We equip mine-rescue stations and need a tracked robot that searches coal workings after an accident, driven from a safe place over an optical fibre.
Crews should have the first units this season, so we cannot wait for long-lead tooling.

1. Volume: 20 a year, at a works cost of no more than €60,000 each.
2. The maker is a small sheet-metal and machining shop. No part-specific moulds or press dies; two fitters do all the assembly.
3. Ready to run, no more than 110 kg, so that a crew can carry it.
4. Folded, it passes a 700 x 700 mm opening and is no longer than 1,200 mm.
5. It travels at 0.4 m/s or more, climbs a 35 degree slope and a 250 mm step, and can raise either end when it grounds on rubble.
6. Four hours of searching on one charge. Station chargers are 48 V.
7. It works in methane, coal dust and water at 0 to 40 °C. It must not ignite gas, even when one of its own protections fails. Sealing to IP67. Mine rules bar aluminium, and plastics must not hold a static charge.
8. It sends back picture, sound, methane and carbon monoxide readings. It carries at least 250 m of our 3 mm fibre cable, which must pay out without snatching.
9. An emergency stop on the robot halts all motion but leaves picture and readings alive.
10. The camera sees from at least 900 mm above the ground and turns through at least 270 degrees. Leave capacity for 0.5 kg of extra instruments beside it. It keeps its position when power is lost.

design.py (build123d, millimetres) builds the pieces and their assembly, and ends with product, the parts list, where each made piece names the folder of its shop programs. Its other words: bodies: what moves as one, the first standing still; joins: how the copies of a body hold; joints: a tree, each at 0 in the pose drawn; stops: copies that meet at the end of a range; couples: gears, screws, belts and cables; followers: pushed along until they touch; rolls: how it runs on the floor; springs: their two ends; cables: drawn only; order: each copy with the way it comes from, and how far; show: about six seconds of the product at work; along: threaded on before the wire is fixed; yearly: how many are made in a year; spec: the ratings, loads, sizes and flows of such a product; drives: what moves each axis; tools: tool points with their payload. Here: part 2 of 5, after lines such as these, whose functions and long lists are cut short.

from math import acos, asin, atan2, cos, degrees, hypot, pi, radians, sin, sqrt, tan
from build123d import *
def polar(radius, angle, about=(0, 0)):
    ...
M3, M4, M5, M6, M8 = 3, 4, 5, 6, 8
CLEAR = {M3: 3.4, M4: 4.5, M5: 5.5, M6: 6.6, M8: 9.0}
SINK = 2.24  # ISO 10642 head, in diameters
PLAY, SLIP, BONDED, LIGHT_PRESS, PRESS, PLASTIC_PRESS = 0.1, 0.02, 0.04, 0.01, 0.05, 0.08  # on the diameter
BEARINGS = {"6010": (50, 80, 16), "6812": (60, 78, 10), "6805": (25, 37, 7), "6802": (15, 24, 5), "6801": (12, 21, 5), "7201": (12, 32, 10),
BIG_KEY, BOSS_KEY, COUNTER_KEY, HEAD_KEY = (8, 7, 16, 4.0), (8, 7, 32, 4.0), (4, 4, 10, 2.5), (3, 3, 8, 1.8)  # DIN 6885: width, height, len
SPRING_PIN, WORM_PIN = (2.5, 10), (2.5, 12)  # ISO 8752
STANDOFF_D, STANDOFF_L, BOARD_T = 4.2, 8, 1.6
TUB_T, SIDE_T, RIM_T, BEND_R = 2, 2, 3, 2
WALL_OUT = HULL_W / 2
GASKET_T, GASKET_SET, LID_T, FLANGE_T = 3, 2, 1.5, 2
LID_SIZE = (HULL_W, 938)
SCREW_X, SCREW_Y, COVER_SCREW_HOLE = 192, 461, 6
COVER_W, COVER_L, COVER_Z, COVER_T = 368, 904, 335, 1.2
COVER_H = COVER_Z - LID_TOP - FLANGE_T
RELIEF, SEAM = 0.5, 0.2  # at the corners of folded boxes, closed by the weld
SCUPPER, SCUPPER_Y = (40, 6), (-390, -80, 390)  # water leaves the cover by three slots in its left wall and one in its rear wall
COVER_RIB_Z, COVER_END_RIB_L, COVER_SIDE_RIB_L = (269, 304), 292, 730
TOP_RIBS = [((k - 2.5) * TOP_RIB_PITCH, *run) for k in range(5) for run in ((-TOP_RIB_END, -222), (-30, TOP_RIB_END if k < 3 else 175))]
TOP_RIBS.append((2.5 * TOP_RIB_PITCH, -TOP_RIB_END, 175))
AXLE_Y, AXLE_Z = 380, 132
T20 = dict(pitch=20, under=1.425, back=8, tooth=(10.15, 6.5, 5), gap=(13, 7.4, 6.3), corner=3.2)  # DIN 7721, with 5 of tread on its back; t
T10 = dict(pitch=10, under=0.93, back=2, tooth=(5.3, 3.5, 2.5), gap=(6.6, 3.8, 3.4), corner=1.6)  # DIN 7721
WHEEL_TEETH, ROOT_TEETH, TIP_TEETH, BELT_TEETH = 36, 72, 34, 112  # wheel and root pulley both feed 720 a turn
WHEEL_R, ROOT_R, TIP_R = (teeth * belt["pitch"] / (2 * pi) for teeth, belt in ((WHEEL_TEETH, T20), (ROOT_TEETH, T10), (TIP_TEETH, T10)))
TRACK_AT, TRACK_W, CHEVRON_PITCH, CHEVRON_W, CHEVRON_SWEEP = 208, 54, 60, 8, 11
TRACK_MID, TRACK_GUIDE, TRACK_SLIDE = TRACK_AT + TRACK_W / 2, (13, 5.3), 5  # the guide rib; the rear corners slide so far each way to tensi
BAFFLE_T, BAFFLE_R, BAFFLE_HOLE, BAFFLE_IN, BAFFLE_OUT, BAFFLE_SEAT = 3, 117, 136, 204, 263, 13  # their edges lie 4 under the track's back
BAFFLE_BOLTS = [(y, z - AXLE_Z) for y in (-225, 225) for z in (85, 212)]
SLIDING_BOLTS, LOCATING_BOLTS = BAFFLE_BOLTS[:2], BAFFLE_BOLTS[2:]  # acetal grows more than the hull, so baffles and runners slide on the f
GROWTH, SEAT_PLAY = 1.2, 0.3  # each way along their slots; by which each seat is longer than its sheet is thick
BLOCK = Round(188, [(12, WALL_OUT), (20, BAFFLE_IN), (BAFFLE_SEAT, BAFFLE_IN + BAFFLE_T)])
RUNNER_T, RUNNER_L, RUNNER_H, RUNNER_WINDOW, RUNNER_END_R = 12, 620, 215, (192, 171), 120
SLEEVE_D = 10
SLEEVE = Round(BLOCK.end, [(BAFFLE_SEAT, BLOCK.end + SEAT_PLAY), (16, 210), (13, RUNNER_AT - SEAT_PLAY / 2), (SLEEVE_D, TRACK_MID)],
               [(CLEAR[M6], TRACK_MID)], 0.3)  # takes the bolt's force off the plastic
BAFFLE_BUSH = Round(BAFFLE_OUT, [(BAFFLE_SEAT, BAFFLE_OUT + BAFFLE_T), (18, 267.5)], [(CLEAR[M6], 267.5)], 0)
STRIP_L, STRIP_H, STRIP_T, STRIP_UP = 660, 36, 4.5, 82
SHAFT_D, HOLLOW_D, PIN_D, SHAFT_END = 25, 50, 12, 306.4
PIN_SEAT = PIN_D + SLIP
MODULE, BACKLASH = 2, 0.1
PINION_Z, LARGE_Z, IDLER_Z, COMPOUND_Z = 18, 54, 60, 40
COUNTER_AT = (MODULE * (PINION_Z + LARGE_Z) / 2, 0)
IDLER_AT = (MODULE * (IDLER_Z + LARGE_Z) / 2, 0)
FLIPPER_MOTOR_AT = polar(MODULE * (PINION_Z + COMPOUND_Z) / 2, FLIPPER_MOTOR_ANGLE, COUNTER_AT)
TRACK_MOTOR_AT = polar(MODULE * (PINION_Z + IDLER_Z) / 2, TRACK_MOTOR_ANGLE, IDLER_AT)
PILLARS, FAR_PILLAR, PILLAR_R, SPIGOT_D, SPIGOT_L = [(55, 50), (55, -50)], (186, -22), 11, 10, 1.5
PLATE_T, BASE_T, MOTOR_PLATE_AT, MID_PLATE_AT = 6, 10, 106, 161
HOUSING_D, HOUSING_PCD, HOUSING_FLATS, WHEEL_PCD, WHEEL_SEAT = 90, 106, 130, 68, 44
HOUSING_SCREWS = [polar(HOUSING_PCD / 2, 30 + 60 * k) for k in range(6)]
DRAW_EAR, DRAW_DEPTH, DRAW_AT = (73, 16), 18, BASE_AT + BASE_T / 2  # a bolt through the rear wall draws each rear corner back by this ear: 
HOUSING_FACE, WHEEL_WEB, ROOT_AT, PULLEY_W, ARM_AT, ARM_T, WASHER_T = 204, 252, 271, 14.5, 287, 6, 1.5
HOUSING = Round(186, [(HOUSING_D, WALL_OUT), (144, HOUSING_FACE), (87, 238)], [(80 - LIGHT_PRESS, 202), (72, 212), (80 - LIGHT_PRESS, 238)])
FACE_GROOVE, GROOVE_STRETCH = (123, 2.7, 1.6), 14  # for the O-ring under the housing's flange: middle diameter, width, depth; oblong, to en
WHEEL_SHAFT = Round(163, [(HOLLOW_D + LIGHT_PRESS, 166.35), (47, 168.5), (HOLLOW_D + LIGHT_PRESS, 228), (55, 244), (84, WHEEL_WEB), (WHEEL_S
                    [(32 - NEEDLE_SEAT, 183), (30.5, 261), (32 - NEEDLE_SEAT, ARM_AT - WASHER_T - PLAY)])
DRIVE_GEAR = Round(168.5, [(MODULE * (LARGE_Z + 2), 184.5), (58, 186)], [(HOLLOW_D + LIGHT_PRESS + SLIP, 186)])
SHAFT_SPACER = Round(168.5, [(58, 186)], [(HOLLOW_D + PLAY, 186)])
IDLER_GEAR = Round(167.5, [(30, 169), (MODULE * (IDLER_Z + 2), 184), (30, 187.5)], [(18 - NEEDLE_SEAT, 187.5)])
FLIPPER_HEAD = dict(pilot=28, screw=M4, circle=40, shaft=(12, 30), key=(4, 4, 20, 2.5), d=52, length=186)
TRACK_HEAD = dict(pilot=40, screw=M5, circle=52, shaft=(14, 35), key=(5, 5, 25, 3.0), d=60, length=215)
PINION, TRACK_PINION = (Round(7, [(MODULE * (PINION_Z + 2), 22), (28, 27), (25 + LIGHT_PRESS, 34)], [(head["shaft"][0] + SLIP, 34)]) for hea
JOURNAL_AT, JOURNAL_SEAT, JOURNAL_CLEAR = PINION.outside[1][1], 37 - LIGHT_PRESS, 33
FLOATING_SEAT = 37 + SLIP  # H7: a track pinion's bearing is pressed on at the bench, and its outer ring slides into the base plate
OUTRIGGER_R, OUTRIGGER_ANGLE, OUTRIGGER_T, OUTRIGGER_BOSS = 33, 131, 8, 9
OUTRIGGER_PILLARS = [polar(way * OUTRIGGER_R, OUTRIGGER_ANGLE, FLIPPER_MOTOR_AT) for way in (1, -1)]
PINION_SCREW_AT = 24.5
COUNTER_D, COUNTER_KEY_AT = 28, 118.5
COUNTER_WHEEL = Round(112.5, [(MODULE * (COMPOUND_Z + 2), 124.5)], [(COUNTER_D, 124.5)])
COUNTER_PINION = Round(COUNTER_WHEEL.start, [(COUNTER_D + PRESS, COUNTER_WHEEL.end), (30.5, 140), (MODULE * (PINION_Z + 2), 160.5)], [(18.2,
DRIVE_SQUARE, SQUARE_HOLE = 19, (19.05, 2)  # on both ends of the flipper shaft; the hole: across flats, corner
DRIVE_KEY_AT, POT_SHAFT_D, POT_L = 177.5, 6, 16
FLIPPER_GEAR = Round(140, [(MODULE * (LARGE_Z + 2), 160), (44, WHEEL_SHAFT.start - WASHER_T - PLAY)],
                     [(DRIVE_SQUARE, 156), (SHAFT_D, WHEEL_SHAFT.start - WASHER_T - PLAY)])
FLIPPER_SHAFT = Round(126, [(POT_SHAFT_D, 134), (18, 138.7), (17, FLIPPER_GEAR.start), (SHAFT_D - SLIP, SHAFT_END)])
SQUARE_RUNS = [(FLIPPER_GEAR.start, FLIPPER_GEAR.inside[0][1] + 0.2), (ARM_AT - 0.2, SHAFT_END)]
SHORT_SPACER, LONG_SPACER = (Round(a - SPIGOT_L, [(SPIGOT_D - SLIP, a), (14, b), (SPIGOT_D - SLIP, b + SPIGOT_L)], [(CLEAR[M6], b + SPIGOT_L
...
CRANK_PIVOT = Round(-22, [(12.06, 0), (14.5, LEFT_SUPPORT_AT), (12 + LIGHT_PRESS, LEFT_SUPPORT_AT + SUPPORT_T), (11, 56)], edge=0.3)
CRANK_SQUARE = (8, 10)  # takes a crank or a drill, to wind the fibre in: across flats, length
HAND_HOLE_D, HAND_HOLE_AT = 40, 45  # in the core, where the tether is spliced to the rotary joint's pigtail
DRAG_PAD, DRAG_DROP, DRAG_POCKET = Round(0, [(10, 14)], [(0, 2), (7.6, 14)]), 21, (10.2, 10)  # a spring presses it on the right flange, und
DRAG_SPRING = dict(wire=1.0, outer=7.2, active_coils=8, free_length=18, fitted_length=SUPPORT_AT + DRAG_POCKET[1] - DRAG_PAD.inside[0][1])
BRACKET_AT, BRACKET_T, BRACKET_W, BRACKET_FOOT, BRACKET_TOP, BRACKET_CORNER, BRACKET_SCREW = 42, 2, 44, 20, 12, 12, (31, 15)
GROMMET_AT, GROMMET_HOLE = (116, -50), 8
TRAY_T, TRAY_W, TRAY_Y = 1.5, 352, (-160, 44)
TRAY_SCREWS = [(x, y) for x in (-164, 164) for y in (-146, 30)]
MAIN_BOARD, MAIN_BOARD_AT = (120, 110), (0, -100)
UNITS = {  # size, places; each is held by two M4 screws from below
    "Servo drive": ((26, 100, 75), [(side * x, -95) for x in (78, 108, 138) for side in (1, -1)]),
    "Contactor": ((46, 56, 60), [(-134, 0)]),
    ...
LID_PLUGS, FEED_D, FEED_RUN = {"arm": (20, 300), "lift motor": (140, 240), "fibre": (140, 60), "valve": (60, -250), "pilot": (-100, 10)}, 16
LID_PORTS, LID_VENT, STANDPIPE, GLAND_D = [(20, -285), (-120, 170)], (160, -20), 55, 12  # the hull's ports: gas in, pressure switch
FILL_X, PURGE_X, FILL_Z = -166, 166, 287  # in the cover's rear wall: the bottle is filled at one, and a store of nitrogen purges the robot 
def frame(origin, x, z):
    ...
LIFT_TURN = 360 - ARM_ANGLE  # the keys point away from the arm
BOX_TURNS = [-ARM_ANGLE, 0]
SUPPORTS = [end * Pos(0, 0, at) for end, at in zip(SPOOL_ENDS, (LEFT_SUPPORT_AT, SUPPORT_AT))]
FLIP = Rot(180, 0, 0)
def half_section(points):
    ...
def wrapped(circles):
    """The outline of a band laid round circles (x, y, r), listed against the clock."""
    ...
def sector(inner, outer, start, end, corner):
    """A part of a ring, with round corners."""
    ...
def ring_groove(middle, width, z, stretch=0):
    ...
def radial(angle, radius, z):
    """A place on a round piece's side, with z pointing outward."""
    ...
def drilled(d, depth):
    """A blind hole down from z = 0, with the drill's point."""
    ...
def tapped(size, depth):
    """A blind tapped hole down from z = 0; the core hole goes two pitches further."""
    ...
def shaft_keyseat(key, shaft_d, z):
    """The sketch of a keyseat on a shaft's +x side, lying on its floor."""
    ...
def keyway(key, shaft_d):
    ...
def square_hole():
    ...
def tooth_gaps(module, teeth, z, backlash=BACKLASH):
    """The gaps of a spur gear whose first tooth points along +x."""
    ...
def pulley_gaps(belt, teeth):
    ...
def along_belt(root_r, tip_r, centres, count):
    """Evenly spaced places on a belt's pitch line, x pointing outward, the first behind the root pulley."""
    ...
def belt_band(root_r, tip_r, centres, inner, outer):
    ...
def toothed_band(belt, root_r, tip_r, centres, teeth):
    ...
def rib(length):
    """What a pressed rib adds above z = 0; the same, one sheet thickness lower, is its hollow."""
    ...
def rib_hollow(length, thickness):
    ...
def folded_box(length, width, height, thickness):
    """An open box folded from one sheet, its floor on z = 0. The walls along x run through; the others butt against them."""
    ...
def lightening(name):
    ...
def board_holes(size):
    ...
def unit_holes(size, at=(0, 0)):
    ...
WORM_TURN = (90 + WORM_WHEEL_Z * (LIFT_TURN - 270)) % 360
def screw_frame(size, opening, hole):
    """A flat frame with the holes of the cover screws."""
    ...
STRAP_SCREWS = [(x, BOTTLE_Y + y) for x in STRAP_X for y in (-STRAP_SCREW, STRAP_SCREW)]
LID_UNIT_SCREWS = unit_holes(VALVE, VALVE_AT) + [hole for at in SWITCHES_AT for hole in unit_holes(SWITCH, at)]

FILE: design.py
def make_sealing_plate():  # closes the pressurised hull under the cover
    with BuildPart() as plate:
        extrude(screw_frame(LID_SIZE, None, COVER_SCREW_HOLE), LID_T)
        with Locations(*LID_PLUGS.values()):
            Hole(FEED_D / 2 + 0.15)
        with Locations(*LID_PORTS, LID_VENT):
            Hole(PORT_D / 2 + 0.15)
        with Locations(*STRAP_SCREWS, *LID_UNIT_SCREWS):
            Hole(CLEAR[M4] / 2)
    return plate.part


def make_cover_flange():
    with BuildPart() as flange:
        extrude(screw_frame(LID_SIZE, (COVER_W - 8, COVER_L - 8), COVER_SCREW_HOLE), FLANGE_T)
        with Locations((0, LID_SIZE[1] / 2)):  # the gap under the rear scupper
            Box(SCUPPER[0], LID_SIZE[1] - COVER_L + 10, 2 * FLANGE_T, mode=Mode.SUBTRACT)
    return flange.part


# The cover is folded lying on its top: its x is the robot's y, its y the robot's x, and its z points down.
COVER = frame((0, 0, COVER_Z), (0, 1, 0), (0, 0, -1))
COVER_RIBS = [(frame(((a + b) / 2, x, 0), (1, 0, 0), (0, 0, -1)), b - a) for x, a, b in TOP_RIBS]
COVER_RIBS += [(frame((0, way * COVER_W / 2, COVER_Z - z), (1, 0, 0), (0, way, 0)), COVER_SIDE_RIB_L) for way in (-1, 1) for z in COVER_RIB_Z]
COVER_RIBS += [(frame((way * COVER_L / 2, 0, COVER_Z - z), (0, 1, 0), (way, 0, 0)), COVER_END_RIB_L) for way in (-1, 1) for z in COVER_RIB_Z]
COVER_WINDOWS = [((SPOOL_Y, sum(SPOOL_X) / 2), SPOOL_WINDOW[::-1]), ((LIFT_Y - sum(LIFT_WINDOW[1:]) / 2, WORM_X), (LIFT_WINDOW[2] - LIFT_WINDOW[1], LIFT_WINDOW[0]))]
SUPPORT_SCREWS = [((support * Pos(0, 0, SUPPORT_T / 2)).position.X, SPOOL_Y + y) for support in SUPPORTS for y in (-SUPPORT_SCREW, SUPPORT_SCREW)]
BRACKET_SCREWS = [(SPOOL_X[1] + BRACKET_SCREW[0], SPOOL_Y + way * BRACKET_SCREW[1]) for way in (-1, 1)]
COVER_HOLES = {CLEAR[M5]: SUPPORT_SCREWS, CLEAR[M4]: BRACKET_SCREWS + [(WORM_X + x, LIFT_Y - at) for x, at in LIFT_SCREWS], GROMMET_HOLE: [GROMMET_AT]}


def make_cover():  # the slits at its corners are welded but drawn open
    with BuildPart() as cover:
        add(folded_box(COVER_L, COVER_W, COVER_H, COVER_T))
        add([place * rib(length) for place, length in COVER_RIBS])
        add([place * rib_hollow(length, COVER_T) for place, length in COVER_RIBS], mode=Mode.SUBTRACT)
        with BuildSketch():
            for at, size in COVER_WINDOWS:
                with Locations(at):
                    Rectangle(*size)
            for d, places in COVER_HOLES.items():
                with Locations(*[(y, x) for x, y in places]):
                    Circle(d / 2)
        extrude(amount=COVER_T, mode=Mode.SUBTRACT)
        with BuildSketch(Plane.YZ):
            with Locations((FILL_X, COVER_Z - FILL_Z), (PURGE_X, COVER_Z - FILL_Z)):
                Circle(GLAND_D / 2 + 0.15)
            with Locations((0, COVER_H)):
                Rectangle(*SCUPPER, align=(Align.CENTER, Align.MAX))
        extrude(amount=COVER_L, mode=Mode.SUBTRACT)
        with BuildSketch(Plane.XZ), Locations(*[(y, COVER_H) for y in SCUPPER_Y]):
            Rectangle(*SCUPPER, align=(Align.CENTER, Align.MAX))
        extrude(amount=COVER_W, mode=Mode.SUBTRACT)
    return cover.part


def make_lift_channel():  # carries the arm's moment to the cover's walls
    with BuildPart() as channel:
        with BuildSketch(Plane.XZ.offset(-CHANNEL_RUN[1])) as profile:
            Rectangle(CHANNEL_W, CHANNEL_H, align=(Align.CENTER, Align.MIN))
            fillet(profile.vertices().group_by(Axis.Y)[0], BEND_R + CHANNEL_T)
            with Locations((0, CHANNEL_T)):
                RectangleRounded(CHANNEL_W - 2 * CHANNEL_T, 2 * CHANNEL_H, BEND_R, align=(Align.CENTER, Align.MIN), mode=Mode.SUBTRACT)
        extrude(amount=CHANNEL_RUN[1] - CHANNEL_RUN[0])
        with BuildSketch(), Locations((0, sum(LIFT_WINDOW[1:]) / 2)):
            Rectangle(LIFT_WINDOW[0], LIFT_WINDOW[2] - LIFT_WINDOW[1])
        extrude(amount=CHANNEL_T, mode=Mode.SUBTRACT)
        with Locations(*LIFT_SCREWS):
            Hole(CLEAR[M4] / 2)
    return channel.part


def make_cover_beam():
    with BuildPart() as beam:
        with BuildSketch() as bar:
            Rectangle(COVER_W - 2 * COVER_T - SEAM, CHANNEL_H, align=(Align.CENTER, Align.MAX))
            chamfer(bar.vertices().group_by(Axis.Y)[-1], 4)
        extrude(amount=CHANNEL_T)
    return beam.part


def make_tray():
    with BuildPart() as tray:
        with BuildSketch():
            with Locations((0, sum(TRAY_Y) / 2)):
                RectangleRounded(TRAY_W, TRAY_Y[1] - TRAY_Y[0], 6)
        extrude(amount=TRAY_T)
        with Locations(*TRAY_SCREWS):
            Hole(CLEAR[M6] / 2)
        with Locations(*[hole for size, places in UNITS.values() for at in places for hole in unit_holes(size, at)]):
            Hole(CLEAR[M4] / 2)
        with Locations(MAIN_BOARD_AT), Locations(*board_holes(MAIN_BOARD)):
            Hole(STANDOFF_D / 2)
    return tray.part


def bare_board(size):
    with BuildSketch() as outline:
        Rectangle(*size)
        with Locations(*board_holes(size)):
            Circle(1.6, mode=Mode.SUBTRACT)
    return outline.sketch


def make_control_board():
    with BuildPart() as board:
        extrude(bare_board(MAIN_BOARD), BOARD_T)
    return board.part


def make_head_board():
    with BuildPart() as board:
        extrude(bare_board(HEAD_BOARD), BOARD_T)
    return board.part


# ---- Main tracks

def make_track_baffle():
    with BuildPart() as baffle:
        with BuildSketch():
            SlotCenterToCenter(2 * AXLE_Y, 2 * BAFFLE_R)
            with GridLocations(2 * AXLE_Y, 0, 2, 1):
                Circle(BAFFLE_HOLE / 2, mode=Mode.SUBTRACT)
            with Locations(*LOCATING_BOLTS):
                Circle(BAFFLE_SEAT / 2 + 0.15, mode=Mode.SUBTRACT)
            with Locations(*SLIDING_BOLTS):
                SlotCenterToCenter(2 * GROWTH, BAFFLE_SEAT + 0.3, mode=Mode.SUBTRACT)
        extrude(amount=BAFFLE_T)
    return baffle.part


def make_rubber_baffle():  # keeps dust out of the gap between hull and track
    with BuildPart() as strip:
        with BuildSketch():
            with Locations((0, STRIP_UP)):
                RectangleRounded(STRIP_L, STRIP_H, 5)
            with Locations(*[bolt for bolt in BAFFLE_BOLTS if bolt[1] > 0]):
                Circle(BLOCK.d / 2 + 0.5, mode=Mode.SUBTRACT)
        extrude(amount=STRIP_T)
    return strip.part


def runner_slots():
    with BuildSketch() as slots:
        with Locations(*SLIDING_BOLTS):
            SlotCenterToCenter(2 * GROWTH, SLEEVE_D + 0.2)
    return slots.sketch


def make_track_runner():  # carries both runs of the track between the wheels
    with BuildPart() as runner:
        with BuildSketch():
            RectangleRounded(RUNNER_L, RUNNER_H, 4)
            with GridLocations(2 * AXLE_Y, 0, 2, 1):
                Circle(RUNNER_END_R, mode=Mode.SUBTRACT)
            with GridLocations(RUNNER_WINDOW[0] + 24, 0, 2, 1):
                RectangleRounded(*RUNNER_WINDOW, 20, mode=Mode.SUBTRACT)
            add(runner_slots(), mode=Mode.SUBTRACT)
        extrude(amount=RUNNER_T)
        with Locations(*LOCATING_BOLTS):
            Hole(SLEEVE_D / 2 + 0.1)
    return runner.part


def plain_round(form):
    with BuildPart() as turned:
        revolve(form.section(), Axis.Z)
    return turned.part


def make_baffle_sleeve():
    return plain_round(SLEEVE)


def make_baffle_bush():  # sinks the bolt's head, so that the flipper passes it
    with BuildPart() as bush:
        revolve(BAFFLE_BUSH.section(), Axis.Z)
        with Locations((0, 0, BAFFLE_BUSH.length)):
            CounterSinkHole(CLEAR[M6] / 2, SINK * M6 / 2, counter_sink_angle=90)
    return bush.part


def make_main_wheel():
    with BuildPart() as wheel:
        revolve(WHEEL.section(), Axis.Z)
        for cut in (pulley_gaps(T20, WHEEL_TEETH), lightening("Main wheel")):
            extrude(cut, WHEEL.length, (0, 0, 1), mode=Mode.SUBTRACT)
        with PolarLocations(WHEEL_PCD / 2, 6):
            Hole(SLEEVE_D / 2 + 0.1)
    return wheel.part


def make_main_track():
    back = T20["back"] - T20["under"]
    with BuildPart() as chevron:
        with BuildSketch(Plane.YZ.offset(back - 1)):
            front = [((CHEVRON_SWEEP - CHEVRON_W) / 2, 0), (-(CHEVRON_SWEEP + CHEVRON_W) / 2, TRACK_W / 2), ((CHEVRON_SWEEP - CHEVRON_W) / 2, TRACK_W)]
            Polygon(*[(y + CHEVRON_W, z) for y, z in front], *front[::-1], align=None)
        extrude(amount=AXLE_Z - WHEEL_R - back + 1, dir=(1, 0, 0))
    length = 4 * AXLE_Y + WHEEL_TEETH * T20["pitch"]
    with BuildPart() as track:
        extrude(toothed_band(T20, WHEEL_R, WHEEL_R, 2 * AXLE_Y, length // T20["pitch"]), TRACK_W, (0, 0, 1))
        with Locations(*along_belt(WHEEL_R, WHEEL_R, 2 * AXLE_Y, length // CHEVRON_PITCH)):
            add(chevron.part)
        guide = belt_band(WHEEL_R, WHEEL_R, 2 * AXLE_Y, -T20["under"] - TRACK_GUIDE[1], -T20["under"] / 2)
        extrude(Pos(0, 0, (TRACK_W - TRACK_GUIDE[0]) / 2) * guide, TRACK_GUIDE[0], (0, 0, 1))
    return track.part


# ---- Corner units

def make_bearing_housing():
    middle, width, depth = FACE_GROOVE
    with BuildPart() as housing:
        revolve(HOUSING.section(), Axis.Z)
        Box(2 * HOUSING.d, HOUSING_FLATS, 4 * HOUSING.length, mode=Mode.INTERSECT)
        extrude(ring_groove(middle, width, HOUSING.z(WALL_OUT), GROOVE_STRETCH), depth, mode=Mode.SUBTRACT)
        with Locations(*HOUSING_SCREWS):
            Hole(CLEAR[M6] / 2)
    return housing.part


def make_wheel_shaft():
    with BuildPart() as shaft:
        revolve(WHEEL_SHAFT.section(), Axis.Z)
        extrude(shaft_keyseat(BIG_KEY, HOLLOW_D, WHEEL_SHAFT.z(DRIVE_KEY_AT)), BIG_KEY[1], mode=Mode.SUBTRACT)
        with PolarLocations(WHEEL_PCD / 2, 6):
            Hole(M6 / 2)
    return shaft.part


def make_shaft_spacer():
    return plain_round(SHAFT_SPACER)


def make_flipper_shaft():
    with BuildPart() as shaft:
        revolve(FLIPPER_SHAFT.section(), Axis.Z)
        for start, end in SQUARE_RUNS:
            with BuildSketch(Plane.XY.offset(FLIPPER_SHAFT.z(start))):
                Circle(SHAFT_D)
                Rectangle(DRIVE_SQUARE, DRIVE_SQUARE, mode=Mode.SUBTRACT)
            extrude(amount=end - start, mode=Mode.SUBTRACT)
        with Locations((0, 0, FLIPPER_SHAFT.length)):
            add(tapped(M8, 14), mode=Mode.SUBTRACT)
    return shaft.part


def make_drive_gear():
    with BuildPart() as gear:
        revolve(DRIVE_GEAR.section(), Axis.Z)
        for cut in (tooth_gaps(MODULE, LARGE_Z, 0), keyway(BIG_KEY, HOLLOW_D), lightening("Drive gear")):
            extrude(cut, DRIVE_GEAR.length, (0, 0, 1), mode=Mode.SUBTRACT)
    return gear.part


def make_idler_gear():
    with BuildPart() as gear:
        revolve(IDLER_GEAR.section(), Axis.Z)
        for cut in (tooth_gaps(MODULE, IDLER_Z, 0), lightening("Idler gear")):
            extrude(cut, IDLER_GEAR.length, (0, 0, 1), mode=Mode.SUBTRACT)
    return gear.part


def make_flipper_gear():
    with BuildPart() as gear:
        revolve(FLIPPER_GEAR.section(), Axis.Z)
        for cut in (tooth_gaps(MODULE, LARGE_Z, 0), square_hole(), lightening("Flipper gear")):
            extrude(cut, FLIPPER_GEAR.length, (0, 0, 1), mode=Mode.SUBTRACT)
        extrude(ring_groove(*GEAR_RECESS[:2], 0), GEAR_RECESS[2], mode=Mode.SUBTRACT)
    return gear.part


def make_counter_wheel():
    with BuildPart() as wheel:
        revolve(COUNTER_WHEEL.section(), Axis.Z)
        for cut in (tooth_gaps(MODULE, COMPOUND_Z, 0), keyway(COUNTER_KEY, COUNTER_D), lightening("Counter wheel")):
            extrude(cut, COUNTER_WHEEL.length, (0, 0, 1), mode=Mode.SUBTRACT)
    return wheel.part


def make_counter_pinion():
    with BuildPart() as pinion:
        revolve(COUNTER_PINION.section(), Axis.Z)
        extrude(tooth_gaps(MODULE, PINION_Z, COUNTER_PINION.z(COUNTER_PINION.outside[1][1])), COUNTER_PINION.length, (0, 0, 1), mode=Mode.SUBTRACT)
        extrude(shaft_keyseat(COUNTER_KEY, COUNTER_D, COUNTER_PINION.z(COUNTER_KEY_AT)), COUNTER_KEY[1], mode=Mode.SUBTRACT)
    return pinion.part


def motor_pinion(form, head):
    with BuildPart() as pinion:
        revolve(form.section(), Axis.Z)
        for cut in (tooth_gaps(MODULE, PINION_Z, 0), keyway(head["key"], head["shaft"][0])):
            extrude(cut, form.length, (0, 0, 1), mode=Mode.SUBTRACT)
        with Locations(radial(90, 0, form.z(PINION_SCREW_AT))):
            Cylinder(M4 / 2, form.d, align=(Align.CENTER, Align.CENTER, Align.MIN), mode=Mode.SUBTRACT)
    return pinion.part


def make_pinion():
    return motor_pinion(PINION, FLIPPER_HEAD)


def make_track_pinion():
    return motor_pinion(TRACK_PINION, TRACK_HEAD)


def make_short_spacer():
    return plain_round(SHORT_SPACER)


def make_long_spacer():
    return plain_round(LONG_SPACER)


def pillar(at):
    return (*at, PILLAR_R)


def windows(circles):
    with BuildSketch() as holes:
        for x, y, d in circles:
            with Locations((x, y)):
                Circle(d / 2)
    return holes.sketch


BASE_WINDOWS, BASE_WEB = [(84, -22, 44), (152, -10, 36), (76, 22, 32)], (140, -8, 12)
DRIVE_WINDOWS = [(92, -27, 38), (92, 31, 42), (137, -17, 34), (139, 29, 40)]
MOTOR_WINDOWS = [(36, 0, 44), (78, 32, 32), (104, -4, 22), (78, -25, 18)]
SPIGOT_SEAT, JOURNAL_L = SPIGOT_L + 0.2, PINION.end - JOURNAL_AT
BASE_RING, JOURNAL_RING = (0, 0, 62), 24


def head_screws(head, about=(0, 0)):
    return [polar(head["circle"] / 2, 45 + 90 * k, about) for k in range(4)]


def make_base_plate():
    with BuildPart() as plate:
        with BuildSketch():
            add(wrapped([BASE_RING, pillar(PILLARS[1]), pillar(FAR_PILLAR), pillar(PILLARS[0])]))
            add(wrapped([BASE_WEB, pillar(FAR_PILLAR), (*TRACK_MOTOR_AT, JOURNAL_RING)]))
            add(windows(BASE_WINDOWS), mode=Mode.SUBTRACT)
        extrude(amount=BASE_T, dir=(0, 0, 1))
        Hole(HOUSING_D / 2 + SLIP / 2)
        with Locations(*HOUSING_SCREWS):
            Hole(M6 / 2)
        with Locations(IDLER_AT):
            Hole(PIN_SEAT / 2)
        with Locations(Pos(*TRACK_MOTOR_AT) * FLIP):
            CounterBoreHole(JOURNAL_CLEAR / 2, FLOATING_SEAT / 2, JOURNAL_L)
        with Locations(*[Pos(*at) * FLIP for at in (*PILLARS, FAR_PILLAR)]):
            CounterBoreHole(M6 / 2, SPIGOT_D / 2, SPIGOT_SEAT)
    return plate.part


def make_rear_base_plate():
    with BuildPart() as plate:
        with BuildSketch():
            add(wrapped([BASE_RING, pillar(PILLARS[1]), pillar(PILLARS[0])]))
            RectangleRounded(*DRAW_EAR, 2, align=(Align.MAX, Align.CENTER))
        extrude(amount=BASE_T, dir=(0, 0, 1))
        Hole(HOUSING_D / 2 + SLIP / 2)
        with Locations(*HOUSING_SCREWS):
            Hole(M6 / 2)
        with Locations(*[Pos(*at) * FLIP for at in PILLARS]):
            CounterBoreHole(M6 / 2, SPIGOT_D / 2, SPIGOT_SEAT)
        with Locations(radial(180, DRAW_EAR[0], BASE_T / 2)):
            add(tapped(M5, DRAW_DEPTH), mode=Mode.SUBTRACT)
    return plate.part


def make_drive_plate():
    screws = head_screws(TRACK_HEAD, TRACK_MOTOR_AT)
    with BuildPart() as plate:
        extrude(wrapped([pillar(PILLARS[1]), pillar(FAR_PILLAR), (*screws[3], 8), (*screws[0], 8), pillar(PILLARS[0])]), PLATE_T, (0, 0, 1))
        extrude(windows(DRIVE_WINDOWS), PLATE_T, mode=Mode.SUBTRACT)
        with Locations(*PILLARS):
            Hole(SPIGOT_D / 2)
        with Locations(COUNTER_AT, IDLER_AT):
            Hole(PIN_SEAT / 2)
        with Locations((*FAR_PILLAR, PLATE_T)):
            CounterBoreHole(CLEAR[M6] / 2, SPIGOT_D / 2, SPIGOT_SEAT)
        with Locations(TRACK_MOTOR_AT):
            Hole(TRACK_HEAD["pilot"] / 2 + SLIP / 2)
        with Locations(*[(*at, PLATE_T) for at in screws]):
            CounterSinkHole(CLEAR[M5] / 2, SINK * M5 / 2, counter_sink_angle=90)
    return plate.part


def make_bridge_plate():
    with BuildPart() as plate:
        extrude(wrapped([pillar(PILLARS[1]), (*COUNTER_AT, 15), pillar(PILLARS[0])]), PLATE_T, (0, 0, 1))
        with Locations(*PILLARS):
            Hole(SPIGOT_D / 2)
        with Locations(COUNTER_AT):
            Hole(PIN_SEAT / 2)
    return plate.part


POT_THREAD = (10, 0.75)


def make_motor_plate():
    near, far = [(*at, OUTRIGGER_BOSS) for at in OUTRIGGER_PILLARS]
    with BuildPart() as plate:
        extrude(wrapped([(0, 0, 14), pillar(PILLARS[1]), far, (*FLIPPER_MOTOR_AT, 27), near, pillar(PILLARS[0])]), PLATE_T, (0, 0, 1))
        extrude(windows(MOTOR_WINDOWS), PLATE_T, mode=Mode.SUBTRACT)
        Hole(POT_THREAD[0] / 2)
        with Locations(COUNTER_AT):
            Hole(PIN_SEAT / 2)
        with Locations(*[(*at, PLATE_T) for at in PILLARS + OUTRIGGER_PILLARS]):
            CounterBoreHole(CLEAR[M6] / 2, SPIGOT_D / 2, SPIGOT_SEAT)
        with Locations(FLIPPER_MOTOR_AT):
            Hole(FLIPPER_HEAD["pilot"] / 2 + SLIP / 2)
        with Locations(*[(*at, PLATE_T) for at in head_screws(FLIPPER_HEAD, FLIPPER_MOTOR_AT)]):
            CounterSinkHole(CLEAR[M4] / 2, SINK * M4 / 2, counter_sink_angle=90)
    return plate.part


def make_outrigger():  # holds the outer bearing of a flipper's pinion
    with BuildPart() as plate:
        extrude(wrapped([(OUTRIGGER_R, 0, OUTRIGGER_BOSS), (0, 0, JOURNAL_RING), (-OUTRIGGER_R, 0, OUTRIGGER_BOSS), (0, 0, JOURNAL_RING)]), OUTRIGGER_T, (0, 0, 1))
        with Locations(FLIP):
            CounterBoreHole(JOURNAL_CLEAR / 2, JOURNAL_SEAT / 2, JOURNAL_L)
            with GridLocations(2 * OUTRIGGER_R, 0, 2, 1):
                CounterBoreHole(M6 / 2, SPIGOT_D / 2, SPIGOT_SEAT)
    return plate.part


# ---- Flippers

def make_root_pulley():
    with BuildPart() as pulley:
        revolve(ROOT_PULLEY.section(), Axis.Z)
        for cut in (pulley_gaps(T10, ROOT_TEETH), lightening("Root pulley")):
            extrude(cut, PULLEY_W, (0, 0, 1), mode=Mode.SUBTRACT)
        with PolarLocations(WHEEL_PCD / 2, 6, ROOT_PHASE):
            Hole(SLEEVE_D / 2 + 0.1)
    return pulley.part


def make_clamp_ring():  # is screwed down on steel sleeves that pass through wheel and pulley
    with BuildPart() as ring:
        revolve(CLAMP_RING.section(), Axis.Z)
        with PolarLocations(WHEEL_PCD / 2, 6):
            Hole(CLEAR[M6] / 2)
    return ring.part


KEY_HOLE_AT = polar(HOUSING_PCD / 2, 180 / LIGHTENING["Idle pulley"][2])


def make_idle_pulley():
    with BuildPart() as pulley:
        revolve(IDLE_PULLEY.section(), Axis.Z)
        extrude(pulley_gaps(T10, ROOT_TEETH), PULLEY_W, (0, 0, 1), mode=Mode.SUBTRACT)
        extrude(lightening("Idle pulley"), IDLE_POCKET, (0, 0, 1), mode=Mode.SUBTRACT)
        with Locations(KEY_HOLE_AT):
            Hole(KEY_HOLE_D / 2)
    return pulley.part


def make_tip_pulley():
    with BuildPart() as pulley:
        revolve(TIP_PULLEY.section(), Axis.Z)
        extrude(pulley_gaps(T10, TIP_TEETH), PULLEY_W, (0, 0, 1), mode=Mode.SUBTRACT)
    return pulley.part


def make_flipper_arm():
    with BuildPart() as arm:
        extrude(wrapped(ARM_OUTLINE), ARM_T, (0, 0, 1))
        with BuildSketch() as cuts:
            for start, end, first, last in ARM_WINDOWS:
                Polygon((start, -first), (end, -last), (end, last), (start, first), align=None)
            fillet(cuts.vertices(), 4)
            with Locations((ARM_EYE_AT[0], 0)), GridLocations(0, 2 * ARM_EYE_AT[1], 1, 2):
                Circle(ARM_EYE_D / 2)
            with Locations((FLIPPER_L, 0)), PolarLocations(ARM_TIP_HOLES[1], 3, -90, 270):
                Circle(ARM_TIP_HOLES[0] / 2)
            with Locations((FLIPPER_L - TENSION_SLOT / 4, 0)):
                SlotCenterToCenter(TENSION_SLOT, CLEAR[M8])
            add(square_hole())
        extrude(amount=ARM_T, mode=Mode.SUBTRACT)
        with PolarLocations(HUB_PCD / 2, 6, 30):
            Hole(M5 / 2)
    return arm.part


def make_arm_hub():
    with BuildPart() as hub:
        revolve(ARM_HUB.section(), Axis.Z)
        extrude(square_hole(), ARM_HUB.length, mode=Mode.SUBTRACT)
        with PolarLocations(HUB_PCD / 2, 6, 30):
            Hole(CLEAR[M5] / 2)
    return hub.part


def make_hub_cap():
    with BuildPart() as cap:
        revolve(HUB_CAP.section(), Axis.Z)
        with PolarLocations(HUB_PCD / 2, 6, 30):
            Hole(CLEAR[M5] / 2)
    return cap.part


def make_tip_hub():
    d, circle, count = TIP_HUB_HOLES
    with BuildPart() as hub:
        revolve(TIP_HUB.section(), Axis.Z)
        with PolarLocations(circle / 2, count):
            Hole(d / 2)
    return hub.part


def make_flipper_belt():
    back, course = T10["back"] - T10["under"], (ROOT_R, TIP_R, FLIPPER_L)
    with BuildPart() as belt:
        with BuildSketch():
            add(toothed_band(T10, *course, BELT_TEETH))
            with Locations(*along_belt(*course, CLEAT_COUNT)):
                Polygon((back - 1, -CLEAT_W[0] / 2), (back + CLEAT_H, -CLEAT_W[1] / 2), (back + CLEAT_H, CLEAT_W[1] / 2), (back - 1, CLEAT_W[0] / 2), align=None)
        extrude(amount=BELT_W, dir=(0, 0, 1))
        # the guide rib runs between the two discs of each pulley
        extrude(Pos(0, 0, (BELT_W - GUIDE_W) / 2) * belt_band(*course, -T10["under"] - GUIDE_H, -T10["under"] / 2), GUIDE_W, (0, 0, 1))
    return belt.part


# ---- Arm lift

def side_hole(d, length):
    """A hole from the axis outward, for a place given by radial(angle, 0, z)."""
    return Solid.make_cylinder(d / 2, length)

def make_lift_barrel():
    with BuildPart() as barrel:
        revolve(LIFT_BARREL.section(), Axis.Z)
        with Locations((0, -BARREL_WINDOW[1], LIFT_BARREL.z(WORM_X))):
            Box(LIFT_BARREL.d, 10, BARREL_WINDOW[0], align=(Align.CENTER, Align.MAX, Align.CENTER), mode=Mode.SUBTRACT)
        with Locations(radial(270, 0, LIFT_BARREL.z(BARREL_CABLE_AT))):
            add(side_hole(BARREL_CABLE_D, LIFT_BARREL.d), mode=Mode.SUBTRACT)
        with Locations(*[radial(angle, 0, LIFT_BARREL.z(BARREL_SCREW_AT)) for angle in BARREL_SCREW_ANGLES]):
            add(side_hole(CLEAR[M4], LIFT_BARREL.d), mode=Mode.SUBTRACT)
    return barrel.part


def make_barrel_plug():
    return plain_round(BARREL_PLUG)


LUG_L = LIFT_CAP.z(LIFT_CAP.inside[0][1])
COLLAR_RUN = [LIFT_SHAFT.z(step[1]) for step in LIFT_SHAFT.outside[1:3]]


def round_the_lug():
    return sector(14, 33, STOP_LUG[1], STOP_LUG[0] + 360, 5.2)


def collar_notch():
    return sector(15, 30, *[lug - LIFT_TURN + end for lug, end in zip(STOP_LUG, LIFT_RANGE)], 4.5)


def make_lift_cap():
    with BuildPart() as cap:
        revolve(LIFT_CAP.section(), Axis.Z)
        extrude(round_the_lug(), LUG_L, (0, 0, 1), mode=Mode.SUBTRACT)
        with Locations(*[radial(angle, LIFT_CAP.outside[0][0] / 2, LIFT_CAP.z(BARREL_SCREW_AT)) for angle in BARREL_SCREW_ANGLES]):
            add(tapped(M4, 5), mode=Mode.SUBTRACT)
    return cap.part


def make_lift_shaft():  # hollow, for the head's cable and the nitrogen
    with BuildPart() as shaft:
        revolve(LIFT_SHAFT.section(), Axis.Z)
        for key, at in zip((BIG_KEY, BOSS_KEY), LIFT_KEY_AT):
            extrude(shaft_keyseat(key, SHAFT_D, LIFT_SHAFT.z(at)), key[1], mode=Mode.SUBTRACT)
        extrude(Pos(0, 0, COLLAR_RUN[0]) * collar_notch(), COLLAR_RUN[1] - COLLAR_RUN[0], (0, 0, 1), mode=Mode.SUBTRACT)
        with Locations(radial(180, 0, LIFT_SHAFT.z(TUBE_X))):
            add(side_hole(BOSS_CABLE_HOLE, SHAFT_D), mode=Mode.SUBTRACT)
        with Locations((0, 0, LIFT_SHAFT.length)):
            Hole(PLUG_THREAD[0] / 2, PLUG_THREAD_L)
    return shaft.part


WORM_ROOT = WORM_D - 2.5 * WORM_MODULE


def make_worm():  # one start, right-handed; its groove passes +x under the wheel's axis
    half = lambda d: WORM_GROOVE / 2 + (d - WORM_D) / 2 * tan(radians(20))
    past = WORM.d + 0.5
    section = half_section([(WORM_ROOT / 2, -half(WORM_ROOT)), (past / 2, -half(past)), (past / 2, half(past)), (WORM_ROOT / 2, half(WORM_ROOT))])
    turn = Solid.sweep(section.face(), Edge.make_helix(WORM_LEAD, WORM_LEAD, WORM_D / 2), is_frenet=True)
    with BuildPart() as worm:
        revolve(WORM.section(), Axis.Z)
        for k in range(-3, 3):
            add(Pos(0, 0, WORM.z(k * WORM_LEAD)) * turn, mode=Mode.SUBTRACT)
        with Locations((0, 0, WORM.length)):
            add(drilled(LIFT_MOTOR_SHAFT + 0.05, 15), mode=Mode.SUBTRACT)
        with BuildSketch(radial(0, 0, WORM.z(WORM_PIN_AT))):
            SlotOverall(*WORM_SLOT)
        extrude(amount=WORM.d / 2, both=True, mode=Mode.SUBTRACT)
    return worm.part


def make_worm_housing():
    with BuildPart() as housing:
        revolve(WORM_HOUSING.section(), Axis.Z)
        with Locations((0, WORM_DROP, WORM_HOUSING.z(0))):
            Cylinder(LIFT_BARREL.d / 2, WORM_HOUSING.d, rotation=(0, 90, 0), mode=Mode.SUBTRACT)
        with Locations((0, 0, WORM_HOUSING.length)), PolarLocations(ADAPTER_PCD / 2, 4):
            add(tapped(M3, 5), mode=Mode.SUBTRACT)
        with Locations(*[radial(angle, WORM_HOUSING.outside[2][0] / 2, WORM_HOUSING.z(CASE_SCREW_AT)) for angle in CASE_SCREW_ANGLES]):
            add(tapped(M3, 5), mode=Mode.SUBTRACT)
    return housing.part


def make_motor_cup():  # carries the lift motor and holds the worm's front bearing
    with BuildPart() as cup:
        revolve(MOTOR_CUP.section(), Axis.Z)
        with PolarLocations(ADAPTER_PCD / 2, 4), Locations((0, 0, MOTOR_CUP.length)):
            Hole(CLEAR[M3] / 2)
        with PolarLocations(SMALL_PCD / 2, 4, 45):
            Hole(CLEAR[M3] / 2)
        with Locations(radial(WORM_TURN, 0, MOTOR_CUP.z(WORM_PIN_AT))):
            Hole(WORM_PIN[0])
        with Locations((*CUP_GAS_AT, MOTOR_CUP.length)):
            add(drilled(*CUP_GAS_HOLE), mode=Mode.SUBTRACT)
    return cup.part


CASE_OPENINGS = [(270, GLAND_D, GLAND_FACE_D), *[(angle, PORT_D, PORT_FACE_D) for angle in LIFT_PORT_ANGLES]]


def make_lift_motor_case():
    with BuildPart() as case:
        revolve(MOTOR_CASE.section(), Axis.Z)
        with Locations(*[radial(angle, 0, MOTOR_CASE.z(CASE_SCREW_AT)) for angle in CASE_SCREW_ANGLES]):
            add(side_hole(CLEAR[M3], MOTOR_CASE.d), mode=Mode.SUBTRACT)
        for angle, d, face in CASE_OPENINGS:
            with Locations(radial(angle, MOTOR_CASE.d / 2, MOTOR_CASE.z(LIFT_GLAND_AT))):
                CounterBoreHole(d / 2, face / 2, MOTOR_CASE.d / 2 - SPOT_FACE_R, MOTOR_CASE.d / 4)
    return case.part


def plan_of(form, room):
    """A round piece seen from above, its axis along y."""
    side = [(r + room, z + form.start) for r, z in form.corners(form.outside)]
    side[0], side[-1] = (side[0][0], form.start - room), (side[-1][0], form.end + room)
    with BuildSketch() as plan:
        Polygon(*side, *[(-x, y) for x, y in side[::-1]], align=None)
    return plan.sketch


def make_lift_foot():
    with BuildPart() as foot:
        with BuildSketch() as plate:
            with Locations((0, FOOT_REAR)):
                Rectangle(2 * FOOT_HALF, MOTOR_CASE.start - FOOT_REAR, align=(Align.CENTER, Align.MIN))
            fillet(plate.vertices().group_by(Axis.Y)[0], 8)
            with Locations((0, WORM_HOUSING.start - 0.2)):
                Rectangle(WORM_HOUSING.outside[0][0], WORM_HOUSING.length, align=(Align.CENTER, Align.MIN), mode=Mode.SUBTRACT)
            with Locations((0, WORM_HOUSING.outside[0][1] - 0.2)):
                Rectangle(WORM_HOUSING.d, WORM_HOUSING.length, align=(Align.CENTER, Align.MIN), mode=Mode.SUBTRACT)
            SlotCenterToCenter(2 * (WORM_X - BARREL_CABLE_AT), BARREL_CABLE_D, mode=Mode.SUBTRACT)
        extrude(amount=FOOT_T)
        with Locations(*LIFT_SCREWS[:4]):
            Hole(CLEAR[M4] / 2)
    return foot.part


def make_lift_bezel():  # closes the cover round the half-sunk motor case
    with BuildPart() as bezel:
        with BuildSketch() as plate:
            side = [(FOOT_HALF, MOTOR_CASE.start + 0.3), (FOOT_HALF, FOOT_NOSE - 26), (FOOT_HALF - 20, FOOT_NOSE)]
            Polygon(*side, *[(-x, y) for x, y in side[::-1]], align=None)
            fillet(plate.vertices().sort_by(Axis.Y)[2:], 15)
            add(plan_of(MOTOR_CASE, 0.4), mode=Mode.SUBTRACT)
        extrude(amount=FOOT_T, dir=(0, 0, 1))
        with Locations(*LIFT_SCREWS[4:]):
            Hole(CLEAR[M4] / 2)
    return bezel.part


# ---- Arm and head case

def make_arm_boss():
    middle, width, depth = BOSS_GROOVE
    with BuildPart() as boss:
        revolve(ARM_BOSS.section(), Axis.Z)
        extrude(keyway(BOSS_KEY, SHAFT_D), ARM_BOSS.length, mode=Mode.SUBTRACT)
        extrude(ring_groove(middle, width, ARM_BOSS.length), -depth, mode=Mode.SUBTRACT)
        with Locations(radial(180, 0, ARM_BOSS.z(TUBE_X))):
            add(side_hole(BOSS_CABLE_HOLE, ARM_BOSS.d), mode=Mode.SUBTRACT)
    return boss.part


def make_boss_plug():
    d, depth, distance = SPANNER_HOLES
    with BuildPart() as plug:
        revolve(BOSS_PLUG.section(), Axis.Z)
        with Locations((0, 0, BOSS_PLUG.length)), GridLocations(distance, 0, 2, 1):
            add(drilled(d, depth), mode=Mode.SUBTRACT)
    return plug.part


def make_arm_tube():
    with BuildPart() as tube:
        with BuildSketch():
            Circle(TUBE_D / 2)
            Circle(TUBE_D / 2 - TUBE_WALL, mode=Mode.SUBTRACT)
        extrude(amount=TUBE_TO - TUBE_FROM)
        with Locations((0, 0, -TUBE_FROM)):
            Cylinder(ARM_BOSS.d / 2, 2 * TUBE_D, rotation=(0, 90, 0), mode=Mode.SUBTRACT)
    return tube.part


WIRE_AT = (0, -WIRE_R)


def motor_passage():
    """The holes for the pitch motor, its four screws and the wires."""
    with BuildSketch() as holes:
        Circle(PITCH_STEM.inside[0][0] / 2)
        with PolarLocations(BOX_PCD / 2, 4, 45):
            Circle(CLEAR[M3] / 2)
        with Locations(WIRE_AT):
            Circle(WIRE_HOLE / 2)
    return holes.sketch


def make_head_case():  # the slits at its corners are welded gas-tight but drawn open
    front, rear = (Plane((-CASE_X, way * CASE_L / 2, CASE_H / 2), (1, 0, 0), (0, -1, 0)) for way in (-1, 1))
    with BuildPart() as case:
        add(folded_box(CASE_W, CASE_L, CASE_WALL_H, CASE_T))
        with BuildSketch(front):
            with Locations((PITCH_X, 0)):
                add(motor_passage())
            with Locations((PORT_X, PORT_UP)):
                Circle(PORT_D / 2 + 0.15)
        extrude(amount=-CASE_T, mode=Mode.SUBTRACT)
        with BuildSketch(rear):
            with Locations((TUBE_X, 0)):
                Circle(TUBE_D / 2 + 0.15)
            with Locations((CASE_X + CASE_VENT_X, CASE_VENT_UP - CASE_H / 2)):
                Circle(PORT_D / 2 + 0.15)
        extrude(amount=CASE_T, mode=Mode.SUBTRACT)
        with Locations((HEAD_BOARD_X, 0)), Locations(*board_holes(HEAD_BOARD)):
            Hole(STANDOFF_D / 2)
    return case.part


def make_tube_collar():
    with BuildPart() as collar:
        with BuildSketch():
            with Locations((COLLAR_X, 0)):
                RectangleRounded(*COLLAR, 2)
            Circle(TUBE_D / 2 + 0.15, mode=Mode.SUBTRACT)
        extrude(amount=COLLAR_T)
    return collar.part


def case_frame():
    with BuildSketch() as flat:
        RectangleRounded(CASE_W, CASE_L, 1)
        RectangleRounded(CASE_W - 2 * CASE_RIM_W, CASE_L - 2 * CASE_RIM_W, 2, mode=Mode.SUBTRACT)
    return flat.sketch


def make_lid_gasket():
    with BuildPart() as gasket:
        extrude(case_frame(), FOAM_T)
        with Locations(*LID_SCREWS):
            Hole(SHIM_D / 2 + 0.1)
    return gasket.part


def make_case_rim():
    with BuildPart() as rim:
        extrude(case_frame(), CASE_RIM_T)
        with Locations(*LID_SCREWS):
            Hole(M3 / 2)
    return rim.part


def make_case_lid():
    with BuildPart() as lid:
        with BuildSketch():
            RectangleRounded(CASE_W, CASE_L, 1)
            with Locations(*LID_SCREWS):
                Circle(CLEAR[M3] / 2, mode=Mode.SUBTRACT)
        extrude(amount=CASE_LID_T)
    return lid.part


def make_motor_frame():
    with BuildPart() as plate:
        with BuildSketch():
            RectangleRounded(*MOTOR_FRAME, 4)
            add(motor_passage(), mode=Mode.SUBTRACT)
        extrude(amount=MOTOR_FRAME_T)
    return plate.part


# ---- Pitch and pan

def make_pitch_stem():  # this and the other flanges of the head are bedded on anaerobic sealant
    with BuildPart() as stem:
        revolve(PITCH_STEM.section(), Axis.Z)
        with PolarLocations(BOX_PCD / 2, 4, 45):
            Hole(CLEAR[M3] / 2)
        with Locations(WIRE_AT):
            Hole(WIRE_HOLE / 2)
    return stem.part


WIRE_NOTCH = (0, -17.5, 8, 8)  # x, y, diameter, depth


def box_body(form):
    with BuildPart() as body:
        revolve(form.section(), Axis.Z)
        with Locations((0, 0, BOX_BODY.z(0))):
            Cylinder(BARREL_D / 2, 2 * BOX_D, rotation=(0, 90, 0), mode=Mode.SUBTRACT)
        with Locations(FLIP), PolarLocations(BOX_PCD / 2, 4, 45):
            add(tapped(M3, 8), mode=Mode.SUBTRACT)
        with Locations(WIRE_NOTCH[:2]):
            Cylinder(WIRE_NOTCH[2] / 2, 2 * WIRE_NOTCH[3], mode=Mode.SUBTRACT)
        with Locations(radial(90, 0, form.z(0))):
            add(side_hole(BOX_DOWEL[0], BOX_D), mode=Mode.SUBTRACT)
    return body.part


def make_pitch_body():
    return box_body(PITCH_BODY)


def make_pan_body():  # its end takes the pitch shaft's flange and the wires
    with BuildPart() as body:
        add(box_body(BOX_BODY))
        with Locations((0, 0, BOX_BODY.length)), PolarLocations(NECK_PCD / 2, 4, 45):
            add(tapped(M3, 6), mode=Mode.SUBTRACT)
        with Locations((0, 0, BOX_BODY.z(0))):
            add(side_hole(WIRE_HOLE, BOX_D), mode=Mode.SUBTRACT)
    return body.part


PINION_WINDOW = 22
STOP_SWEEP = PAN_RANGE[1] - degrees((STOP_GROOVE[0] - STOP_PIN[0]) / 2 / STOP_R)  # of the groove's middle line, to each side
PITCH_PINS = [STOP_MIDDLE + end - BOX_TURNS[0] - pitch for end, pitch in zip(PAN_RANGE, PITCH_RANGE)]  # two pins shorten the same arc to the pitch's range
STOP_HOLES = [polar(STOP_R, angle) for angle in (*PITCH_PINS, STOP_MIDDLE)]


def make_box_barrel():
    with BuildPart() as barrel:
        revolve(BOX_BARREL.section(), Axis.Z)
        for angle, at, d in ((180, 0, PINION_WINDOW), (0, 0, WIRE_HOLE + 1), (90, 0, BOX_DOWEL[0]), (90, BOX_SCREW_AT, M3), (90, CAP_SCREW_AT, M3)):
            with Locations(radial(angle, 0, BOX_BARREL.z(at))):
                add(side_hole(d, BARREL_D), mode=Mode.SUBTRACT)
        with BuildSketch(Plane.XY.offset(BOX_BARREL.length)):
            with BuildLine(mode=Mode.PRIVATE) as middle:
                CenterArc((0, 0), STOP_R, STOP_MIDDLE - STOP_SWEEP, 2 * STOP_SWEEP)
            SlotArc(middle.wire(), STOP_GROOVE[0])
        extrude(amount=STOP_GROOVE[1], dir=(0, 0, -1), mode=Mode.SUBTRACT)
    return barrel.part


def make_box_cap():
    return plain_round(BOX_CAP)


def make_bulkhead():
    with BuildPart() as bulkhead:
        revolve(BULKHEAD.section(), Axis.Z)
        with Locations((0, -BULKHEAD_FLAT)):
            Box(BULKHEAD.d, BULKHEAD.d, BULKHEAD.z(BULKHEAD.outside[0][1]), align=(Align.CENTER, Align.MAX, Align.MIN), mode=Mode.SUBTRACT)
        with Locations((-SKIRT_NOTCH[0], 0, BULKHEAD.z(SKIRT_NOTCH[1]))):
            Box(BULKHEAD.d, BULKHEAD.d, BULKHEAD.length, align=(Align.MAX, Align.CENTER, Align.MIN), mode=Mode.SUBTRACT)
        with Locations(radial(90, 0, BULKHEAD.z(BOX_SCREW_AT))):
            add(side_hole(BULKHEAD_PIN_HOLE, BULKHEAD.d), mode=Mode.SUBTRACT)
    return bulkhead.part


NECK_AT = HEAD_SHAFT.outside[-2][1]


def make_head_shaft():
    with BuildPart() as shaft:
        revolve(HEAD_SHAFT.section(), Axis.Z)
        extrude(shaft_keyseat(HEAD_KEY, 12, HEAD_SHAFT.z(BOX_KEY_AT)), HEAD_KEY[1], mode=Mode.SUBTRACT)
        with Locations((POT_FLAT, 0)):
            Box(PIN_D, PIN_D, HEAD_SHAFT.z(HEAD_SHAFT.outside[0][1]), align=(Align.MIN, Align.CENTER, Align.MIN), mode=Mode.SUBTRACT)
        with Locations(Pos(0, 0, HEAD_SHAFT.z(NECK_AT)) * FLIP), PolarLocations(NECK_PCD / 2, 4, 45):
            CounterSinkHole(CLEAR[M3] / 2, SINK * M3 / 2, HEAD_SHAFT.end - NECK_AT, 90)
        with Locations(*[(*at, HEAD_SHAFT.length) for at in STOP_HOLES]):
            Hole(STOP_PIN[0] / 2, HEAD_SHAFT.end - NECK_AT)
    return shaft.part


def make_motor_flange():
    with BuildPart() as flange:
        revolve(MOTOR_FLANGE.section(), Axis.Z)
        with Locations(FLIP), PolarLocations(BOX_PCD / 2, 4, 45):
            CounterSinkHole(CLEAR[M3] / 2, SINK * M3 / 2, counter_sink_angle=90)
        with GridLocations(SMALL_PCD, 0, 2, 1):
            Hole(CLEAR[M3] / 2)
        with Locations(WIRE_AT):
            Hole(WIRE_HOLE / 2)
    return flange.part


TUBE_SCREW_ANGLES = (0, 90)


def make_pan_motor_tube():
    with BuildPart() as tube:
        revolve(MOTOR_TUBE.section(), Axis.Z)
        with Locations(*[radial(angle, 0, MOTOR_TUBE.z(TUBE_SCREW_AT)) for angle in TUBE_SCREW_ANGLES]):
            add(side_hole(M3, MOTOR_TUBE.d), mode=Mode.SUBTRACT)
        Hole(M5 / 2)
    return tube.part


def make_sensor_housing():  # the slits at its corners are welded gas-tight but drawn open
    with BuildPart() as housing:
        add(folded_box(HEAD_W, HEAD_H, HEAD_D - FOAM_SET, HEAD_T))
        with BuildSketch():
            with Locations(*HEAD_POSTS):
                Circle(CLEAR[M3] / 2)
            with Locations(*[(x, 0) for x in CELL_X]):
                Circle(CELL_D / 2 + 0.15)
            with Locations((HEAD_PORT_X, 0)):
                Circle(PORT_D / 2 + 0.15)
        extrude(amount=HEAD_T, mode=Mode.SUBTRACT)
        with BuildSketch(Plane.XZ.offset(HEAD_H / 2)), Locations((0, HEAD_BACK)):
            Circle(WIRE_HOLE / 2 + 0.25)
            with PolarLocations(NECK_PCD / 2, 4, 45):
                Circle(CLEAR[M3] / 2)
        extrude(amount=-HEAD_T, mode=Mode.SUBTRACT)
        with BuildSketch(Plane.XZ.offset(-HEAD_H / 2)), Locations(*INSTRUMENT_THREADS):
            Circle(STANDOFF_D / 2)
        extrude(amount=HEAD_T, mode=Mode.SUBTRACT)
    return housing.part


def make_nut_ring():
    with BuildPart() as ring:
        with BuildSketch():
            Circle(HEAD_SHAFT.d / 2)
            Circle(6, mode=Mode.SUBTRACT)
        extrude(amount=NUT_RING_T)
        with PolarLocations(NECK_PCD / 2, 4, 45):
            Hole(M3 / 2)
    return ring.part


def make_face_gasket():
    with BuildPart() as gasket:
        with BuildSketch():
            RectangleRounded(HEAD_W, HEAD_H, 1)
            RectangleRounded(*FACE_OPENING, 4, mode=Mode.SUBTRACT)
        extrude(amount=FOAM_T)
        with Locations(*HEAD_POSTS):
            Hole(3.3)
    return gasket.part


def make_face_plate():
    with BuildPart() as plate:
        with BuildSketch():
            RectangleRounded(HEAD_W, HEAD_H, 2)
            with Locations(*HEAD_POSTS):
                Circle(CLEAR[M3] / 2, mode=Mode.SUBTRACT)
        extrude(amount=FACE_T)
        Hole(CAMERA_THREAD / 2 + 0.15)
        with GridLocations(2 * LAMP_X, 0, 2, 1):
            Hole(LAMP_THREAD / 2 + 0.15)
    return plate.part


# ---- Spool

def make_spool_flange():
    return plain_round(SPOOL_FLANGE)


def make_spool_core():
    with BuildPart() as core:
        with BuildSketch():
            Circle(CORE_D / 2)
            Circle(CORE_D / 2 - CORE_WALL, mode=Mode.SUBTRACT)
        extrude(amount=CORE_L)
        with Locations(radial(90, 0, CORE_L - HAND_HOLE_AT)):
            add(side_hole(HAND_HOLE_D, CORE_D), mode=Mode.SUBTRACT)
    return core.part


def make_spool_pivot():  # knurled where it is pressed into the flange
    with BuildPart() as pivot:
        revolve(PIVOT.section(), Axis.Z)
        with Locations(radial(90, 0, PIVOT.z(SUPPORT_AT / 2))):
            add(side_hole(M3, PIVOT.d), mode=Mode.SUBTRACT)
    return pivot.part


def make_crank_pivot():  # knurled where it is pressed into the flange
    across, length = CRANK_SQUARE
    with BuildPart() as pivot:
        revolve(CRANK_PIVOT.section(), Axis.Z)
        with BuildSketch(Plane.XY.offset(CRANK_PIVOT.length)):
            Circle(CRANK_PIVOT.d / 2)
            Rectangle(across, across, mode=Mode.SUBTRACT)
        extrude(amount=-length, mode=Mode.SUBTRACT)
    return pivot.part


def make_drag_pad():
    return plain_round(DRAG_PAD)


def make_drag_spring():
    with BuildPart() as spring:
        with BuildSketch():
            Circle(DRAG_SPRING["outer"] / 2)
            Circle(DRAG_SPRING["outer"] / 2 - DRAG_SPRING["wire"], mode=Mode.SUBTRACT)
        extrude(amount=DRAG_SPRING["fitted_length"])
    return spring.part


SUPPORT_DROP = SPOOL_Z - COVER_Z


def make_spool_support():
    with BuildPart() as support:
        extrude(wrapped([(0, 0, SUPPORT_R), (2 - SUPPORT_HALF, 2 - SUPPORT_DROP, 2), (SUPPORT_HALF - 2, 2 - SUPPORT_DROP, 2)]), SUPPORT_T, (0, 0, 1))
        Hole(BEARINGS["6801"][1] / 2)
        with Locations(radial(270, SUPPORT_DROP, SUPPORT_T / 2)), GridLocations(0, 2 * SUPPORT_SCREW, 1, 2):
            add(tapped(M5, 10), mode=Mode.SUBTRACT)
        with Locations(radial(SUPPORT_TOP_ANGLE, 0, SUPPORT_TOP_AT)):
            add(side_hole(M4, 2 * SUPPORT_R), mode=Mode.SUBTRACT)
        with Locations(Pos(0, -DRAG_DROP) * FLIP):
            Hole(DRAG_POCKET[0] / 2, DRAG_POCKET[1])
    return support.part


def make_joint_bracket():  # keeps the rotary joint's case from turning
    with BuildPart() as bracket:
        with BuildSketch(Plane.XZ) as profile:
            with Locations((BRACKET_T, 0)):
                Rectangle(BRACKET_FOOT + BRACKET_T, SUPPORT_DROP + BRACKET_TOP, align=(Align.MAX, Align.MIN))
            fillet(profile.vertices().group_by(Axis.Y)[0].sort_by(Axis.X)[-1], BEND_R + BRACKET_T)
            with Locations((0, BRACKET_T)):
                RectangleRounded(2 * BRACKET_FOOT, 2 * SUPPORT_DROP, BEND_R, align=(Align.MAX, Align.MIN), mode=Mode.SUBTRACT)
        extrude(amount=BRACKET_W / 2, both=True)
        fillet(bracket.edges().filter_by(Axis.X).group_by(Axis.Z)[-1], BRACKET_CORNER)
        with Locations((BRACKET_SCREW[0] - BRACKET_AT, 0)), GridLocations(0, 2 * BRACKET_SCREW[1], 1, 2):
            Hole(CLEAR[M4] / 2)
        with Locations(radial(0, 0, SUPPORT_DROP)):
            Hole(PORT_D / 2 + 0.15)
    return bracket.part


# ---- Bought pieces

CAP, BUTTON, SUNK, GRUB = "ISO4762", "ISO7380", "ISO10642", "ISO4026"
